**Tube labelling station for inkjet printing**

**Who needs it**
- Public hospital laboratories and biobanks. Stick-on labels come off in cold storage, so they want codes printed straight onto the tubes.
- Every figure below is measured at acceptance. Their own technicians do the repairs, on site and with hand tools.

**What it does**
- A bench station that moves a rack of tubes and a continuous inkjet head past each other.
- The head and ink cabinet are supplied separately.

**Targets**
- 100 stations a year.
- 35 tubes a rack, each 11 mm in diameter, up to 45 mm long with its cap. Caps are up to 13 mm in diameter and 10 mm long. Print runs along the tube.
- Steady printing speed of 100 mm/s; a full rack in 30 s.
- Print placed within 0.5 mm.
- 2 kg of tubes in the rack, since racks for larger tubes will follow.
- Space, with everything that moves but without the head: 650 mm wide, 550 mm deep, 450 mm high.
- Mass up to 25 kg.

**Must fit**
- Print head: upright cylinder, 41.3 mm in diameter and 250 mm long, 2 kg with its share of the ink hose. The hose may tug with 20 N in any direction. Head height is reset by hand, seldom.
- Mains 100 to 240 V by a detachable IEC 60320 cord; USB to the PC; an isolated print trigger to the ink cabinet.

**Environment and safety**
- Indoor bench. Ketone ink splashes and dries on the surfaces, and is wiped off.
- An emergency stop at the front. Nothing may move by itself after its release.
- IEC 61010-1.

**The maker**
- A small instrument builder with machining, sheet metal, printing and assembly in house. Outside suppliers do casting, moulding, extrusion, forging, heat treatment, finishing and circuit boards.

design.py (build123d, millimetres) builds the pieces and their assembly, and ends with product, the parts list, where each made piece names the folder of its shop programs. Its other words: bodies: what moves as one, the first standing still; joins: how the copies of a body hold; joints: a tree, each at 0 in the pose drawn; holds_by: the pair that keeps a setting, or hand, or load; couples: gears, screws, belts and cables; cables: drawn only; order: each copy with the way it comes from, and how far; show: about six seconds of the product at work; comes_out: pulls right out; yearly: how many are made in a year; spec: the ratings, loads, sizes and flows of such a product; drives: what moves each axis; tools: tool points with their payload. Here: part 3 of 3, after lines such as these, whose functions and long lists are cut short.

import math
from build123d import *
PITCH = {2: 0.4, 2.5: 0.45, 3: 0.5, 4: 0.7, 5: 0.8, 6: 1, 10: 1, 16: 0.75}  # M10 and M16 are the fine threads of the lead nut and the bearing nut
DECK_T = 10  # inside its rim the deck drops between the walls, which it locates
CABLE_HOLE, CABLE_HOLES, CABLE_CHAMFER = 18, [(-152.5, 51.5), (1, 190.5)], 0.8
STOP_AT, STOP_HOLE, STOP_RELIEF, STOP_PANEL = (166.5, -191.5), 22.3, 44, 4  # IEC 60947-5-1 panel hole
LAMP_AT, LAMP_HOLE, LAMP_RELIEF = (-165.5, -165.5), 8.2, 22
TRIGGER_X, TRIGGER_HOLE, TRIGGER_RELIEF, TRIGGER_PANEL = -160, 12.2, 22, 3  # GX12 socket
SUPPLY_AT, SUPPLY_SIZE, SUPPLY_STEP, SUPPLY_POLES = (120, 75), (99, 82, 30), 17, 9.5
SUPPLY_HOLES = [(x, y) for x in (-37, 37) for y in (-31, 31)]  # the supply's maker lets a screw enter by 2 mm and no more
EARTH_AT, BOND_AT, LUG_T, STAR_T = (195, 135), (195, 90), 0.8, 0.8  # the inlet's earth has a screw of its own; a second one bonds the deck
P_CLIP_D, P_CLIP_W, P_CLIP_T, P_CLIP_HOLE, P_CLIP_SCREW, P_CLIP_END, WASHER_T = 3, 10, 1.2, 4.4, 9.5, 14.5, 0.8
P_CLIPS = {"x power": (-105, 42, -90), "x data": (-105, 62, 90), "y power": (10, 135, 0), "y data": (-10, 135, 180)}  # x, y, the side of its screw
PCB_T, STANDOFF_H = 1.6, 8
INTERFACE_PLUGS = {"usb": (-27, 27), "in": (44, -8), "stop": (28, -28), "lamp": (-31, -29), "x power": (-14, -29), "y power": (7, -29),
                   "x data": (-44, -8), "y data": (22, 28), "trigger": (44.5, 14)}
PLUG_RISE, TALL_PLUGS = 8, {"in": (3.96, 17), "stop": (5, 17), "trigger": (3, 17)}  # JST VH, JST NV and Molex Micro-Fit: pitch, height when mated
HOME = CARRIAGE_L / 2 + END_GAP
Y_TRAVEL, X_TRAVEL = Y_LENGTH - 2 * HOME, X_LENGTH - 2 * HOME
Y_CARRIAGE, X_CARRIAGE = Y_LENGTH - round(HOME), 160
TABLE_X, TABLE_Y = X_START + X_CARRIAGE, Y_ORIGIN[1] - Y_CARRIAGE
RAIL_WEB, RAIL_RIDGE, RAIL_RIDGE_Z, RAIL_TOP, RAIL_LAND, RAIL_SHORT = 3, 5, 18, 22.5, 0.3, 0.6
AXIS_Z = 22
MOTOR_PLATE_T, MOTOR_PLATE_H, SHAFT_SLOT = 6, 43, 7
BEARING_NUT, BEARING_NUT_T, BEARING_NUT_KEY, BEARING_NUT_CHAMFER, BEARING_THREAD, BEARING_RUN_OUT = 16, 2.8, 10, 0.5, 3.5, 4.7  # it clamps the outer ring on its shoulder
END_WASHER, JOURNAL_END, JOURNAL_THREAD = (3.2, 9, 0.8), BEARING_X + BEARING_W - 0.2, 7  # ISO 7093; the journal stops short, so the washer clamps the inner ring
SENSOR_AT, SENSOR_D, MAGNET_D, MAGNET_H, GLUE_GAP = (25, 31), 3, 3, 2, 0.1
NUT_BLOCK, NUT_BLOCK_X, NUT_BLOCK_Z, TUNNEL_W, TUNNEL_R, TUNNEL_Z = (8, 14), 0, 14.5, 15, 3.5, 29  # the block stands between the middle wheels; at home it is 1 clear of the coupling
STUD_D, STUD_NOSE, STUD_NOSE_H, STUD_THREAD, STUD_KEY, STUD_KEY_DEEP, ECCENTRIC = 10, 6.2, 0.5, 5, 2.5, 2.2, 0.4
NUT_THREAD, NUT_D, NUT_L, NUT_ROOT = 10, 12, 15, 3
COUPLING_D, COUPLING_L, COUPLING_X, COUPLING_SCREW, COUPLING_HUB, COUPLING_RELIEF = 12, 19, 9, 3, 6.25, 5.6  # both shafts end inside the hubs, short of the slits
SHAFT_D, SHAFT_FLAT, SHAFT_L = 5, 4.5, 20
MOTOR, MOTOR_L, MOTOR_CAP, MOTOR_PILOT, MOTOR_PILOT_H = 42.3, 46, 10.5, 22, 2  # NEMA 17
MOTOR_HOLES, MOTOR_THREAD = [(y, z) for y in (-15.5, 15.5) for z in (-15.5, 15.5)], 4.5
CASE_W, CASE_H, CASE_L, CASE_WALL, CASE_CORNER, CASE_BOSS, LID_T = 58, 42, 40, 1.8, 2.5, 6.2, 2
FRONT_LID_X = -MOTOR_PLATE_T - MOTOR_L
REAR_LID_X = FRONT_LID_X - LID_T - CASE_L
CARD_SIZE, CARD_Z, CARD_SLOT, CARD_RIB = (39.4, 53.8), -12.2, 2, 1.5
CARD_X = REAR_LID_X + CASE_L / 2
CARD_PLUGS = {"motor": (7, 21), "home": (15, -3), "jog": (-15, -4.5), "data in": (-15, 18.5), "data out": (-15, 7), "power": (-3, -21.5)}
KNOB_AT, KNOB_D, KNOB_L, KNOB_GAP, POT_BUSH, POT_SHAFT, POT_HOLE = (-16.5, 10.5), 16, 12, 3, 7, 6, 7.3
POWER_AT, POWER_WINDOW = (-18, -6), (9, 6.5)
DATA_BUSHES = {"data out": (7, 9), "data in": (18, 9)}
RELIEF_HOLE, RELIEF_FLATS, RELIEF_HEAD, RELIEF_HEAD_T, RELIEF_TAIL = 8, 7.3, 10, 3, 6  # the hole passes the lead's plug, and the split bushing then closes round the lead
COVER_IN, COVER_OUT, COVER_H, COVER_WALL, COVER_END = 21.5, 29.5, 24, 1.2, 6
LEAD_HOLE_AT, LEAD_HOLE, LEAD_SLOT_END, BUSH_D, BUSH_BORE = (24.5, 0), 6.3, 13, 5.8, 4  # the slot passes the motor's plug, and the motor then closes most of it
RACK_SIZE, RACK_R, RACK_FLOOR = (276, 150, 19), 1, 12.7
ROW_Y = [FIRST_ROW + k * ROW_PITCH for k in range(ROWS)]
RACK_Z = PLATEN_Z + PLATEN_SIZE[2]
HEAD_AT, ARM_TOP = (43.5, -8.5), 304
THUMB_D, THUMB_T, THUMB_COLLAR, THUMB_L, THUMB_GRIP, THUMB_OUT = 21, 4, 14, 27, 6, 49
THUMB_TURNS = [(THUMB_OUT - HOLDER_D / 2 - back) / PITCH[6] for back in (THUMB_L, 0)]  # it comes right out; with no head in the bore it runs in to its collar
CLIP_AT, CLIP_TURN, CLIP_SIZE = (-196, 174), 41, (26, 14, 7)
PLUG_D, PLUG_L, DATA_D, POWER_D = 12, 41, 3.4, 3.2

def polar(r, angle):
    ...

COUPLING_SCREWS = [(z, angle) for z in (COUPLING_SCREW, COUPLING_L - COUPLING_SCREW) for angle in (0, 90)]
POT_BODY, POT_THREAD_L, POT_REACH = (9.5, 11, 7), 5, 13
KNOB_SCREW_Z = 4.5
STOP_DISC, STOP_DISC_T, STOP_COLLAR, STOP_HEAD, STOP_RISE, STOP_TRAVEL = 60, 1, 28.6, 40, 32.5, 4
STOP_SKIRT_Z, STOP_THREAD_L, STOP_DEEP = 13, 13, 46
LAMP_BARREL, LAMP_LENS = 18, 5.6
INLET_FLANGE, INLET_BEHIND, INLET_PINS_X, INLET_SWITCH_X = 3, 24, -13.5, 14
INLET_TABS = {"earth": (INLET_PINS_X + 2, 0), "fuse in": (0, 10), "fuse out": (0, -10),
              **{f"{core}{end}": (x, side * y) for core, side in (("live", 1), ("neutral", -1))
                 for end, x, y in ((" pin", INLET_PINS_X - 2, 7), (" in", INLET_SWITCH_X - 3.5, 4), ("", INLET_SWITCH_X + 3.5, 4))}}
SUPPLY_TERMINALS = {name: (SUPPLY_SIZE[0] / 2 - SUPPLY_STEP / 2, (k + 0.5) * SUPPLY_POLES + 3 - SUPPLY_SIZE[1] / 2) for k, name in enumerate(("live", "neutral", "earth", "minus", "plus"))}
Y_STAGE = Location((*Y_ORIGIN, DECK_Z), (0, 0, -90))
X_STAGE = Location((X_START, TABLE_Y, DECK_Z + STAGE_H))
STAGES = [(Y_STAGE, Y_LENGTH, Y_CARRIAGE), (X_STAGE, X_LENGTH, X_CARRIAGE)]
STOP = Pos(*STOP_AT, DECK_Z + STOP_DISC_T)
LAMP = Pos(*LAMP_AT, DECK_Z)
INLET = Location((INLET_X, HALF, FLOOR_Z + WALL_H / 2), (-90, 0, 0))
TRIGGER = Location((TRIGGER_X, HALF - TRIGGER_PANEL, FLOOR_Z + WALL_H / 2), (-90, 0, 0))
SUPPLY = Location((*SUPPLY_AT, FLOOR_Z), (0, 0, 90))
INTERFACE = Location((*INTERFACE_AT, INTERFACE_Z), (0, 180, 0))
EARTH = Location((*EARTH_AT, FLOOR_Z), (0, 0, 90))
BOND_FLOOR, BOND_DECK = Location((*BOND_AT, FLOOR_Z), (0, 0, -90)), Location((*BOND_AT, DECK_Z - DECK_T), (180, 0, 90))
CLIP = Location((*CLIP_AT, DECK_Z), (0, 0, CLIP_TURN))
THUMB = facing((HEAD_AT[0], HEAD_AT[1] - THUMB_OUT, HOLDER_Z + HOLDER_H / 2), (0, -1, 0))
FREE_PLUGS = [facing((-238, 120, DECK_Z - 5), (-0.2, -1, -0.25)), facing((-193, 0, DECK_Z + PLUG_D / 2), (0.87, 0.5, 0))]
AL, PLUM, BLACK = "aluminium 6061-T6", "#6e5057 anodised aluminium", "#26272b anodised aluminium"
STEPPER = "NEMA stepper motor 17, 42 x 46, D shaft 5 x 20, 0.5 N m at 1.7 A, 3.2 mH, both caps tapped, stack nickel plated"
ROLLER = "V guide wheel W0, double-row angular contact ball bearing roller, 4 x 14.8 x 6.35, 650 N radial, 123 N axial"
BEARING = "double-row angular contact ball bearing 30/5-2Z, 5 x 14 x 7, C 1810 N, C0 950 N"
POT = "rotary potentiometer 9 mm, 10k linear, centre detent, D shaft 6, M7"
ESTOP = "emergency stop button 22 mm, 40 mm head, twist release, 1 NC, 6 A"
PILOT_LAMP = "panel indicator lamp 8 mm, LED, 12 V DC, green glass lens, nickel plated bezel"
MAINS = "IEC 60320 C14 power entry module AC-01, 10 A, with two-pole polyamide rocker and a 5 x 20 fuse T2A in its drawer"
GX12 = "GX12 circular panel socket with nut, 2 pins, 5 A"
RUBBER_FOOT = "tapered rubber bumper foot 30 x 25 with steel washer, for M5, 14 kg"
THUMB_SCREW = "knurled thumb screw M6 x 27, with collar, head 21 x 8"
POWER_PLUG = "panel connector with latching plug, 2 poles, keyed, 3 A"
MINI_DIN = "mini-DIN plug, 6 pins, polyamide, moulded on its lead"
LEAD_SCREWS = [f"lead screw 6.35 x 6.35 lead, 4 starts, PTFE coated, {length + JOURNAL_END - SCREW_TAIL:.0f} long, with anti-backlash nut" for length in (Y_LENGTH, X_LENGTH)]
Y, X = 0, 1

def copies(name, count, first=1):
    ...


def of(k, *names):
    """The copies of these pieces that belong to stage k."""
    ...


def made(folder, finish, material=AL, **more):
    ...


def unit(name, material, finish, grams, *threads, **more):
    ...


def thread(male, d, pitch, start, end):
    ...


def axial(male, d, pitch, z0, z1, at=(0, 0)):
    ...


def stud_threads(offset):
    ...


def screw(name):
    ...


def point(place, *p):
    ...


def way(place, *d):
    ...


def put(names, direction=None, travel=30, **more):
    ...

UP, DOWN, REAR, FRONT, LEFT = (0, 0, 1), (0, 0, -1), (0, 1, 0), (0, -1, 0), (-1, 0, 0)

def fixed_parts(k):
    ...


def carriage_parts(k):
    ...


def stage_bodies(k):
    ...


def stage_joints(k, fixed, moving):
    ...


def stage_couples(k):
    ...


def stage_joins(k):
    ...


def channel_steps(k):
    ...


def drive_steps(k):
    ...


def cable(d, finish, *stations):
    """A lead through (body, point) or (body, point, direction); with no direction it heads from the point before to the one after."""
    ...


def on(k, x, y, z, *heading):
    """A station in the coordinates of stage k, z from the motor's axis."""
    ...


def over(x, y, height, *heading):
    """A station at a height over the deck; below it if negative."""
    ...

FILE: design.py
def carried(x, y, height):
    """The same, on a lead that travels with the X stage."""
    return ("saddle", over(x, y, height)[1])


def header(name, dx=0, dy=0):
    """The last two stations of a lead that plugs into the interface board from below, so many pitches from the plug's middle."""
    pitch, rise = TALL_PLUGS.get(name, (2, PLUG_RISE))
    return [("frame", point(INTERFACE * Pos(dx * pitch, dy * pitch), *INTERFACE_PLUGS[name], PCB_T + rise + straight), UP) for straight in (3, 0)]


def inside(k, x, y, z, *heading):
    """A station in the controller box, x from its rear lid."""
    return on(k, REAR_LID_X + x, y, z, *heading)


def card_plug(k, name, along, across):
    """A pin of a plug on the controller board, this far from the plug's middle."""
    return on(k, CARD_X + CARD_PLUGS[name][0] + along, CARD_PLUGS[name][1] + across, CARD_Z + PCB_T + 7, *DOWN)


def terminal(name, out=1):
    """The stations of a wire that leaves (1) or reaches (-1) a screw of the supply."""
    return [("frame", point(SUPPLY * Pos(*SUPPLY_TERMINALS[name], 0), reach, 0, SUPPLY_SIZE[2] - 11.5), (0, out, 0)) for reach in (3.3, 12)][::out]


def tab(name):
    return ("frame", point(INLET, *INLET_TABS[name], -INLET_BEHIND - 8), FRONT)


def lug_wire(place, out=1):
    """The stations of a wire that leaves (1) or reaches (-1) a ring terminal."""
    return [("frame", point(place, reach, 0, 2.2), way(place, out, 0, 0)) for reach in (17, 32)][::out]


def clipped(name, *heading):
    """Through a P-clip under the deck, which takes the pull off the board's plug."""
    x, y, _ = P_CLIPS[name]
    return [over(x + reach * heading[0], y + reach * heading[1], -DECK_T - P_CLIP_T - P_CLIP_D / 2, *heading) for reach in (-P_CLIP_W / 2, P_CLIP_W / 2)]


def data_lead(k, name):
    """Out of the controller box through the bushing of that name."""
    return [inside(k, x - LID_T, *DATA_BUSHES[name], -1, 0, 0) for x in (RELIEF_TAIL + 1, -RELIEF_HEAD_T - 1)]


def power_lead(k, across=0):
    """The mouth of the power lead's sheath, which is stripped back from the plug."""
    (x, y, z), heading = (((-123, -27.5, -7), (-0.8, -0.55, 0.25)), ((-103, -17, -34), (0.25, 0.25, -1)))[k]
    return [on(k, x, y + across, z, *heading)]


def cores(*colours):
    """Each core of a lead: its finish, and how many pitches it lies from the middle."""
    return [(f"{colour} plastic", n - (len(colours) - 1) / 2) for n, colour in enumerate(colours)]


def stage_leads(k):
    """At the lead cover and the controller box. Each lead lies in a loop, long enough to be plugged with the board drawn out and the rear lid off."""
    def bush(side, z):
        return [on(k, FRONT_LID_X + x, LEAD_HOLE_AT[0] + side, z, -1, 0, 0) for x in (COVER_END - 1, -LID_T - 1)]

    return [
        *[cable(0.9, finish, on(k, FRONT_LID_X + COVER_END + 3, MOTOR / 2, 0.9 * n, 0, 1, 0), *bush(-0.4, 0.9 * n), inside(k, 34 + n, 19, 9), inside(k, 33 + n, 4, 16, 0, -1, 0),
                inside(k, 28, -3 - n, 16, -1, 0, 0), inside(k, 23 - n, 4, 16, 0, 1, 0), inside(k, 26 - 1.5 * n, 19, 10), card_plug(k, "motor", -2 * n, 0))
          for finish, n in cores("red", "blue", "green", "black")],
        *[cable(0.7, finish, on(k, -MOTOR_PLATE_T, SENSOR_AT[0], SENSOR_AT[1] - AXIS_Z + 0.7 * n, -1, 0, 0), *bush(0.9, 0.7 * n), inside(k, 33, 16, 3 + 0.7 * n), inside(k, 29, -8, 9 + 0.7 * n, 0, -1, 0),
                inside(k, 33, -15, 9 + 0.7 * n, 1, 0, 0), inside(k, 36, -8, 7 + 0.7 * n), card_plug(k, "home", 0, 2 * n))
          for finish, n in cores("brown", "black", "blue")],  # +5 V, output, 0 V
        *[cable(1, finish, inside(k, POT_BODY[2] + 3, KNOB_AT[0] + 2.5 * n, KNOB_AT[1], 1, 0, 0), inside(k, 23, -10 + 1.5 * n, 7, 0, 0.6, -1), inside(k, 13, -4.5 + 1.5 * n, 1.5, -1, 0, 0), card_plug(k, "jog", 0, 2 * n))
          for finish, n in cores("black", "white", "red")],
        *[cable(1.4, finish, inside(k, 5, POWER_AT[0] + 3 * n, POWER_AT[1], 1, 0, 0.3), inside(k, 22, -16 + 1.6 * n, -1, 1, 0, 0), inside(k, 28, -20 + 1.6 * n, 5, *UP),
                inside(k, 22, -22 + 1.6 * n, 10, -1, 0, 0), card_plug(k, "power", 2 * n, 0))
          for finish, n in cores("black", "red")],
        *[cable(1.4, finish, inside(k, -LID_T - 8.5, POWER_AT[0] + 3 * n, POWER_AT[1], -1, 0, -k), *power_lead(k, 1.5 * n)) for finish, n in cores("black", "red")],
        *[cable(1, finish, inside(k, RELIEF_TAIL + 1 - LID_T, y + n, z, 1, 0, 0), inside(k, 21, y + n, 6, *DOWN), inside(k, 13, y + n, 1.5, -1, 0, 0), card_plug(k, name, 0, pitch * n))
          for name, pitch in (("data in", 1.5), ("data out", 1.25)) for y, z in [DATA_BUSHES[name]] for finish, n in cores("black", "white", "green")]]  # 0 V, transmit, receive


(LEFT_X, LEFT_Y), (BACK_X, BACK_Y) = CABLE_HOLES
WIRE, SIGNAL = 2.2, 1.4
SWEEP = (-75, 163)
EARTHING = ("Earth terminal", "Earth lock washer", "Earth screw")
product = {
    "name": "Tube labelling inkjet station, two-axis motion unit",
    "yearly": 100,
    "pieces": {
        "Deck": made("deck", PLUM), "Bottom plate": made("bottom_plate", PLUM), "Front wall": made("front_wall", PLUM), "Rear wall": made("rear_wall", PLUM), "Side wall": made("side_wall", PLUM),
        "Hatch": made("hatch", PLUM, "aluminium 5052-H32"), "Arm foot": made("arm_foot", PLUM), "Arm": made("arm", PLUM), "Head holder": made("head_holder", PLUM),
        "Y body": made("y_body", BLACK, "aluminium 6063-T6"), "X body": made("x_body", BLACK, "aluminium 6063-T6"),
        "Y rail": made("y_rail", "ground steel", "stainless steel 420"), "X rail": made("x_rail", "ground steel", "stainless steel 420"),
        "Motor plate": made("motor_plate", BLACK), "Carriage": made("carriage", BLACK),
        "End plate": made("end_plate", BLACK, threads=[thread(False, BEARING_NUT, PITCH[BEARING_NUT], (0, 0, AXIS_Z), (BEARING_THREAD, 0, AXIS_Z))]),
        "Roller stud": made("roller_stud", "stainless steel", "stainless steel 303", threads=stud_threads(0)),
        "Eccentric stud": made("eccentric_stud", "stainless steel", "stainless steel 303", threads=stud_threads(ECCENTRIC)),
        "Bearing nut, thread lock": made("bearing_nut", BLACK, threads=[axial(True, BEARING_NUT, PITCH[BEARING_NUT], 0, -BEARING_NUT_T)]),
        "Controller case": made("controller_case", BLACK, "aluminium 6063-T6"), "Front lid": made("front_lid", BLACK, "aluminium 5052-H32"), "Rear lid": made("rear_lid", BLACK, "aluminium 5052-H32"),
        "Lead cover": made("lead_cover", "black plastic", "PA12"),
        "Controller board": made("controller_board", "green plastic", "FR4"), "Interface board": made("interface_board", "green plastic", "FR4"),
        "Riser": made("riser", BLACK), "Platen": made("platen", BLACK), "Rack": made("rack", "black plastic", "acetal (POM)"),

        "Motor front cap": unit(STEPPER, "die-cast aluminium", "aluminium", 40, *[axial(False, 3, 0.5, 0, -MOTOR_THREAD, p) for p in MOTOR_HOLES]),
        "Motor stator": unit(STEPPER, "laminated steel", "nickel", 190),
        "Motor rear cap": unit(STEPPER, "die-cast aluminium", "aluminium", 40, *[axial(False, 3, 0.5, -MOTOR_L, MOTOR_THREAD - MOTOR_L, p) for p in MOTOR_HOLES]),
        "Motor rotor": unit(STEPPER, "steel", "ground steel", 90),
        "Coupling": unit("flexible slit coupling 12 x 19, bores 5 and 5, 0.6 N m", "aluminium", "aluminium", 4.5,
                         *[thread(False, 3, 0.5, (*polar(COUPLING_D / 2, angle), z), (*polar(SHAFT_D / 2, angle), z)) for z, angle in COUPLING_SCREWS]),
        **{name: piece for k, (_, length, _) in enumerate(STAGES) for name, piece in {
            f"{'YX'[k]} lead screw": unit(LEAD_SCREWS[k], "stainless steel 303", "#3c4046 steel", round(0.2 * length), axial(False, 3, 0.5, length + JOURNAL_END, length + JOURNAL_END - JOURNAL_THREAD)),
            f"{'YX'[k]} lead nut": unit(LEAD_SCREWS[k], "acetal (POM)", "black plastic", 2.5, axial(True, NUT_THREAD, 1, 0, 0.5 - NUT_BLOCK[0])),
            f"{'YX'[k]} nut spring": unit(LEAD_SCREWS[k], "stainless spring steel 301", "stainless steel", 0.1)}.items()},
        "Bearing outer ring": unit(BEARING, "bearing steel 100Cr6", "ground steel", 4), "Bearing inner ring": unit(BEARING, "bearing steel 100Cr6", "ground steel", 1.5),
        "Bearing washer": unit("large or penny washer ISO7093 M3, 9 x 0.8, zinc steel", "zinc steel", "zinc steel", 0.35),
        "Roller outer ring": unit(ROLLER, "bearing steel 100Cr6", "ground steel", 4), "Roller inner ring": unit(ROLLER, "bearing steel 100Cr6", "ground steel", 1),
        "Home sensor": unit("Hall home switch 3 x 6, 5 V, open collector", "brass", "black plastic", 0.3), "Home magnet": {"bought": "MAGNET 3x2"},

        "Power supply": unit("enclosed power supply 15 V 50 W, 3.4 A, 99 x 82 x 30", "aluminium", "aluminium", 230, *[axial(False, 3, 0.5, 0, 2, p) for p in SUPPLY_HOLES]),
        "Mains inlet": unit(MAINS, "pa6", "black plastic", 28), "Mains switch rocker": unit(MAINS, "pa6", "red plastic", 1.5),
        "Earth terminal": unit("ring cable lug DIN 46237 4-1, for 1 mm2", "copper, tinned", "tin", 0.6),
        "P-clip": unit("nylon P-clip 3 mm, 10 wide, M4, black", "pa6", "black plastic", 0.5, flexible=True), "P-clip washer": screw("ISO7089 M4"), "P-clip screw": screw("ISO4762 M4x8"),
        "Trigger socket": unit(GX12, "brass, nickel plated", "nickel", 6, axial(True, 12, 1, 0, 9.5)), "Trigger socket nut": unit(GX12, "brass, nickel plated", "nickel", 1, axial(False, 12, 1, 0, 2)),
        "Stop legend disc": unit("emergency stop legend disc 60 mm, yellow polyamide", "pa6", "#f0c818 plastic", 3),
        "Emergency stop body": unit(ESTOP, "pa6", "black plastic", 14, axial(True, 22, 1.5, -STOP_THREAD_L, 0)), "Emergency stop head": unit(ESTOP, "pa6", "#d8433f plastic", 14),
        "Emergency stop nut": unit(ESTOP, "pa6", "grey plastic", 4, axial(False, 22, 1.5, -6, 0)), "Emergency stop contacts": unit(ESTOP, "pa6", "grey plastic", 17),
        "Lamp bezel": unit(PILOT_LAMP, "brass, nickel plated", "nickel", 4, axial(True, 8, 0.75, 0, -16)), "Lamp lens": unit(PILOT_LAMP, "glass", "#0c8a5a plastic", 0.4),
        "Lamp nut": unit(PILOT_LAMP, "brass", "nickel", 0.6, axial(False, 8, 0.75, 0, 2)),
        "Jog potentiometer": unit(POT, "zinc steel", "zinc steel", 4, axial(True, POT_BUSH, 0.75, 0, POT_THREAD_L - 0.3)), "Jog potentiometer shaft": unit(POT, "aluminium", "aluminium", 1),
        "Jog potentiometer nut": unit(POT, "nickel brass", "nickel", 0.6, axial(False, POT_BUSH, 0.75, 0, 2)),
        "Jog knob": unit("control knob with set screw, 16 x 12, 6 mm shaft, aluminium", "aluminium", BLACK, 5.5, thread(False, 3, 0.5, (KNOB_D / 2, 0, KNOB_SCREW_Z), (POT_SHAFT / 2, 0, KNOB_SCREW_Z))),
        "Power socket": unit(POWER_PLUG, "pa6", "white plastic", 0.8), "Power plug": unit(POWER_PLUG, "pa6", "white plastic", 0.8),
        "Strain relief": unit("strain relief bushing, split, hole 8 x 7.3, round cord 3.4, panel 2, holds 60 N", "pa6", "black plastic", 0.4),
        "Data plug": unit(MINI_DIN, "pa6", "black plastic", 5), "Data plug shell": unit(MINI_DIN, "brass, nickel plated", "nickel", 1),
        "Cable clip": unit("self-adhesive aluminium cable clip 26 x 14", "aluminium", "aluminium", 3),
        "Rubber foot": unit(RUBBER_FOOT, "rubber", "black rubber", 9), "Rubber foot washer": unit(RUBBER_FOOT, "zinc steel", "zinc steel", 0.8),
        "Thumb screw head": unit(THUMB_SCREW, "steel", "blackened steel", 15), "Thumb screw stud": unit(THUMB_SCREW, "stainless steel 303", "stainless steel", 6, axial(True, 6, 1, 0, -THUMB_L)),
        "Standoff": unit("brass board pillar M3, male-female, 8 high, stud 6", "brass", "brass", 1.8, axial(True, 3, 0.5, 0, -6), axial(False, 3, 0.5, STANDOFF_H, STANDOFF_H - 6)),

        "Wall screw": unit("countersunk socket screw DIN 7991 M4x16", "stainless steel 304", "stainless steel", 1.7, axial(True, 4, 0.7, -2, -16)),
        "Rubber foot screw": screw("ISO4762 M5x12"), "Supply screw": screw("ISO7380 M3x6"), "Earth screw": screw("ISO4762 M4x6"), "Earth lock washer": unit("serrated lock washer DIN 6798 A 4.3", "stainless spring steel 301", "stainless steel", 0.2),
        "Board screw": screw("ISO7380 M3x6"), "Hatch screw": screw("ISO7380 M3x6"), "Inlet screw": screw("ISO10642 M3x8"), "Arm foot screw": screw("ISO4762 M6x16"), "Arm screw": screw("ISO4762 M6x20"),
        "Rail screw": {"bought": "ISO4762 M2x8", "finish": "blackened steel"}, "Stage screw, thread lock": screw("ISO4762 M6x12"), "Table screw": screw("ISO4762 M6x25"),
        "Motor plate screw": screw("ISO4762 M3x8"), "End plate screw": {"bought": "ISO4762 M3x14", "finish": "blackened steel"}, "Motor screw": screw("ISO10642 M3x10"),
        "Coupling set screw": {"bought": "ISO4026 M3x3", "finish": "blackened steel"}, "Knob set screw": screw("ISO4026 M3x6"), "Lead nut set screw": screw("ISO4026 M3x6"),
        "Bearing screw, thread lock": screw("ISO7380 M3x6"),
        "Stud nut, thread lock": screw("ISO4035 M5"), "Roller nut, thread lock": screw("ISO4035 M4"), "Lid screw": screw("ISO7380 M2.5x8"), "Controller screw": screw("ISO7380 M3x6"),
        "Cover screw": screw("TAPPING 2.2x6.5"), "Dowel": screw("ISO2338 5x20"), "Rack pin": screw("ISO2338 5x16"),
        **{name: screw("ISO2338 3x8") for name in ("Motor plate dowel", "End plate dowel", "Carriage dowel", "Deck dowel")},
    },
    "bodies": {
        "frame": ["Deck-1"],
        "saddle": carriage_parts(Y) + fixed_parts(X),
        "table": carriage_parts(X) + ["Riser-1", "Platen-1", "Rack-1", *copies("Table screw", 6), *copies("Dowel", 2, 3), *copies("Rack pin", 2)],
        **stage_bodies(Y), **stage_bodies(X),
        "stop button": ["Emergency stop head-1"], "thumb screw": ["Thumb screw head-1", "Thumb screw stud-1"], "rocker": ["Mains switch rocker-1"],
    },
    "joins": [*stage_joins(Y), *stage_joins(X), *[[dowel, "Arm-1", "press"] for dowel in copies("Dowel", 2)], *[[dowel, "Riser-1", "press"] for dowel in copies("Dowel", 2, 3)],
              *[[dowel, "Deck-1", "press"] for dowel in copies("Deck dowel", 4)], *[[pin, "Platen-1", "press"] for pin in copies("Rack pin", 2)], ["Rack-1", "Platen-1", "rests"], ["Cable clip-1", "Deck-1", "glue"],
              ["Thumb screw stud-1", "Thumb screw head-1", "press"], ["Data plug-2", "Deck-1", "rests"]],  # the thumb screw is sold with its head pressed on
    "joints": [
        {"name": "y", "type": "slide", "on": "frame", "moves": "saddle", "at": point(Y_STAGE, Y_CARRIAGE, 0, RAIL_RIDGE_Z), "axis": [0, 1, 0], "range": [0, Y_TRAVEL]},
        {"name": "x", "type": "slide", "on": "saddle", "moves": "table", "at": point(X_STAGE, X_CARRIAGE, 0, RAIL_RIDGE_Z), "axis": [1, 0, 0], "range": [HOME - X_CARRIAGE, HOME - X_CARRIAGE + X_TRAVEL]},
        *stage_joints(Y, "frame", "saddle"), *stage_joints(X, "saddle", "table"),
        {"name": "stop", "type": "slide", "on": "frame", "moves": "stop button", "at": point(STOP, 0, 0, STOP_RISE), "axis": [0, 0, -1], "range": [0, STOP_TRAVEL], "holds_by": ["Emergency stop head-1", "Emergency stop body-1"]},
        {"name": "head clamp", "type": "screw", "on": "frame", "moves": "thumb screw", "at": point(THUMB, 0, 0, 0), "axis": [0, 1, 0], "pitch": PITCH[6], "range": [360 * turns for turns in THUMB_TURNS], "comes_out": True},
        {"name": "mains switch", "type": "hinge", "on": "frame", "moves": "rocker", "at": point(INLET, INLET_SWITCH_X, 0, INLET_FLANGE - 1), "axis": [-1, 0, 0], "range": [0, 18], "holds_by": ["Mains switch rocker-1", "Mains inlet-1"]},
    ],
    "couples": stage_couples(Y) + stage_couples(X),
    # At 0.6 A the motor holds 0.178 N m, and on 15 V it pulls at least a third of that at 945 rpm (100 mm/s): 35 N through a lead of 6.35 mm at 60 %. Near standstill it gives 106 N.
    "drives": [{"joint": "yx"[k], "by": of(k, "Motor stator", "Motor rotor"), "rated": 35, "peak": 105, "speed": 100} for k in (Y, X)],
    "tools": [{"on": "Rack-1", "at": [TABLE_X, TABLE_Y, RACK_Z + RACK_FLOOR], "payload_kg": 2}],
    # Mains 100-240 V AC: live pin, fuse holder (T2A), switch, supply; neutral pin, switch, supply.
    # Earth: inlet to the supply and to the bottom plate, and a lead from there to the deck; walls, arm and Y body are bonded by their screws, whose seats and threads are bare.
    # 15 V DC, 3.4 A: supply to interface board J2, fuse F1 (3 A), J3 and the stop button's NC contact, then J4 (X), J5 (Y) and the lamp on J6.
    # Each job on that board has a plug of its own series: supply JST VH, stop button JST NV, axes JST XH (one pin-out for both), lamp JST PH, trigger Molex Micro-Fit.
    # 5 V, 50 mA: one regulator on each board; that of the interface board lies ahead of the stop button, so the PC sees the stop.
    # Each motor: the TMC2226 (2 A) on its controller board, whose sense resistors cap it at 0.6 A a phase, J2, by four cores in the lead cover. There are no brakes or encoders.
    # Each home sensor: J3 of that board, three cores; jog potentiometer: J4; RS-232 from the interface board (J7 X, J8 Y): J5; the spare daisy-chain lead: J6.
    # J5 and J6 are of different families, so neither lead fits the other's socket.
    # Restart: R9 holds each driver off when the 15 V comes back. Its processor enables it on the PC's home command only, and ignores the knob until that has been centred.
    # Print trigger: optocoupler on the interface board, J9, to the rear socket. The PC plugs into its USB socket J1 through the rear wall.
    "cables": [
        *[cable(WIRE, finish, tab(start), (*tab(end)[:2], REAR))
          for start, end, finish in (("live pin", "fuse in", "brown plastic"), ("fuse out", "live in", "brown plastic"), ("neutral pin", "neutral in", "blue plastic"))],
        *[cable(WIRE, finish, tab(core), *terminal(core, -1)) for core, finish in (("live", "brown plastic"), ("neutral", "blue plastic"))],
        cable(WIRE, "#9ab81e plastic", tab("earth"), *terminal("earth", -1)),
        cable(WIRE, "#9ab81e plastic", tab("earth"), over(165, 182, -50), *lug_wire(EARTH, -1)),
        cable(WIRE, "#9ab81e plastic", *lug_wire(BOND_FLOOR), over(BOND_AT[0], -20, -54, *FRONT), over(BOND_AT[0], -40, -34, *UP), over(BOND_AT[0], -20, -14, *REAR), *lug_wire(BOND_DECK, -1)),
        cable(WIRE, "red plastic", *terminal("plus"), over(95, 165, -35), over(20, 172, -46, *LEFT), over(-118, 173, -50, *LEFT), *header("in", 0, -0.5)),
        cable(WIRE, "black plastic", *terminal("minus"), over(102, 170, -35), over(20, 176, -46, *LEFT), over(-118, 177, -50, *LEFT), *header("in", 0, 0.5)),
        *[cable(WIRE, "red plastic", ("frame", point(STOP, s * 14, 0, 8 - STOP_DEEP), (s, 0, 0)), ("frame", point(STOP, s * 26, 0, 8 - STOP_DEEP), (s, 0, 0)), over(STOP_AT[0] + s * 34, STOP_AT[1] + 30, -46),
                over(40 + 3 * s, -20, -48, -0.6, 0.8, 0), over(-113 - 2.5 * s, 144, -50, *REAR), *header("stop", s / 2)) for s in (-1, 1)],
        *[cable(SIGNAL, finish, ("frame", point(LAMP, 2 * n, 0, -LAMP_BARREL), DOWN), over(LAMP_AT[0] + 2 * n, LAMP_AT[1] + 30, -46, 0, 1, 0), over(-140 + 2 * n, 20, -46, 0, 1, 0),
                over(-54 - 2 * n, 140, -43, *REAR), *header("lamp", n)) for finish, n in cores("red", "black")],
        *[cable(SIGNAL, finish, ("frame", point(TRIGGER, 5.4 * n, 0, -10), FRONT), over(TRIGGER_X + 22, 197 - 3 * n, -48, 1, 0, 0), *header("trigger", 0, -n)) for finish, n in cores("white", "black")],
        *stage_leads(Y), *stage_leads(X),
        cable(POWER_D, "#55585c plastic", *power_lead(Y), over(-70, 223, 19), over(-59, 230, 32), over(-28, 229, 35), over(-2, 217, 30), over(BACK_X + 3, BACK_Y + 2, 6, 0, 0, -1), over(BACK_X + 3, BACK_Y + 2, -11, 0, 0, -1),
              over(7, 175, -24), *clipped("y power", *FRONT), over(-8, 92, -20), over(-62, 98, -38), over(-92, 138, -46, *REAR), *header("y power")),
        cable(DATA_D, "black plastic", *data_lead(Y, "data in"), over(-13, 206, 28), over(BACK_X - 3, BACK_Y, 6, 0, -0.1, -1), over(BACK_X - 3, BACK_Y, -11, 0, 0, -1),
              over(-5, 173, -24), *clipped("y data", *FRONT), over(-32, 110, -22), over(-76, 135, -53), over(-107, 192, -54, *REAR), *header("y data")),
        cable(DATA_D, "black plastic", *data_lead(Y, "data out"), over(-46, 209, 29), over(-84, 217, 19), over(-128, 213, 8), over(-168, 196, 4),
              *[("frame", point(CLIP, s * CLIP_SIZE[0] / 2, 0, CLIP_SIZE[2] / 2), way(CLIP, -1, 0, 0)) for s in (1, -1)], over(-226, 145, 4),
              ("frame", point(FREE_PLUGS[0], 0, 0, 0), way(FREE_PLUGS[0], 0, 0, 1))),
        cable(POWER_D, "black plastic", *power_lead(X), on(X, -97, 0, -44), carried(-243, -28, 24), over(-207, 22, 28), over(-172, 42, 22),
              over(LEFT_X - 1, LEFT_Y - 3, 2, 0, 0, -1), over(LEFT_X - 1, LEFT_Y - 3, -11, 0, 0, -1), over(-137, 45, -24), *clipped("x power", 1, 0, 0),
              over(-72, 64, -24), over(-71, 138, -46, *REAR), *header("x power")),
        cable(DATA_D, "black plastic", *data_lead(X, "data in"), on(X, -107, 22, -3), on(X, -103, 31, -22), carried(-246, -24, 32), over(-211, 26, 33), over(-172, 48, 27),
              over(LEFT_X + 1, LEFT_Y + 3, 2, 0, 0, -1), over(LEFT_X + 1, LEFT_Y + 3, -11, 0, 0, -1), over(-135, 58, -24), *clipped("x data", 1, 0, 0),
              over(-66, 86, -17), over(-41, 159, -46, *REAR), *header("x data")),
        cable(DATA_D, "black plastic", *data_lead(X, "data out"), on(X, -108, 10, -3), on(X, -103, 17, -26), carried(-236, -48, 11), ("frame", point(FREE_PLUGS[1], 0, 0, 0), way(FREE_PLUGS[1], 0, 0, 1))),
    ],
    # The deck is screwed down once. The stages' leads drop through its holes; through the hatch they are then clipped, and all plugs pushed straight up into the interface board.
    "order": [
        put("Bottom plate-1"), *[put([f"Rubber foot-{n}", f"Rubber foot washer-{n}"], DOWN, 10) for n in range(1, 5)], put(copies("Rubber foot screw", 4), DOWN),
        put("Power supply-1", UP), put(copies("Supply screw", 4), DOWN, 15), *[put(copies(name, 2), UP) for name in EARTHING],
        {"group": "rear wall", "steps": [put("Rear wall-1"), put(["Mains inlet-1", "Mains switch rocker-1"], REAR, 40), put(copies("Inlet screw", 2), REAR, 15), put("Trigger socket-1", FRONT, 20), put("Trigger socket nut-1", REAR, 12)]},
        put("@rear wall", REAR, 45), put("Front wall-1", UP, 10), put(copies("Side wall", 2), UP, 60), put(copies("Wall screw", 12), DOWN, 20),
        {"group": "deck", "steps": [put("Deck-1"), put("Stop legend disc-1", UP), put(["Emergency stop body-1", "Emergency stop head-1"], UP), put("Emergency stop nut-1", DOWN), put("Emergency stop contacts-1", DOWN),
                                    put(["Lamp bezel-1", "Lamp lens-1"], UP), put("Lamp nut-1", DOWN), *[put(f"{name}-3", DOWN) for name in EARTHING],
                                    put(copies("Deck dowel", 4), UP, 10), put(copies("Standoff", 4), DOWN), put("Interface board-1", DOWN), put(copies("Board screw", 4), DOWN)]},
        put("@deck", UP, 60), put(copies("Wall screw", 12, 13), UP, 20),
        {"group": "y stage", "steps": [put("Y body-1"), *channel_steps(Y), *drive_steps(Y)]},
        put("@y stage", UP, 50), put(of(Y, "Stage screw, thread lock"), UP, 45),
        {"group": "x channel", "steps": [put("X body-1"), *channel_steps(X)]},
        put("@x channel", UP), put(of(X, "Stage screw, thread lock"), UP, 40), *drive_steps(X),
        {"group": "riser", "steps": [put("Riser-1"), put(copies("Dowel", 2, 3), UP)]}, put("@riser", UP), put(copies("Table screw", 4), UP, 40),
        {"group": "platen", "steps": [put("Platen-1"), put(copies("Rack pin", 2), UP)]}, put("@platen", UP), put(copies("Table screw", 2, 5), UP, 35),
        {"group": "arm", "steps": [put("Arm-1"), put(copies("Dowel", 2), DOWN), put("Arm foot-1", DOWN), put(copies("Arm screw", 2), DOWN), put("Head holder-1", FRONT, 10),
                                   put(copies("Arm screw", 2, 3), FRONT, 95), put(["Thumb screw head-1", "Thumb screw stud-1"], FRONT)]},
        put("@arm", UP), put(copies("Arm foot screw", 4), UP), put("Cable clip-1", UP),
        *[put(copies(name, 4), DOWN, 60) for name in ("P-clip", "P-clip washer", "P-clip screw")], put("Hatch-1", DOWN, 10), put(copies("Hatch screw", 6), DOWN, 10),
        *[put([f"Data plug-{n}", f"Data plug shell-{n}"], UP) for n in (1, 2)], put("Rack-1", UP, 15),
    ],
    "show": [{"move": {"y": HEAD_AT[1] - TABLE_Y - ROW_Y[-1], "x": SWEEP[0]}, "seconds": 1.2}, {"move": {"x": SWEEP[1]}, "seconds": 2.4, "steady": True},
             {"move": {"y": HEAD_AT[1] - TABLE_Y - ROW_Y[0]}, "seconds": 2.1}, {"move": {"x": SWEEP[0]}, "seconds": 2.4, "steady": True},
             {"move": {"x": 0, "y": 0}, "seconds": 2.4}],
    "spec": {"grams": 22700, "volts": 230, "watts": 40, "mates": [["Motor plate-1", "NEMA 17"]]},
}
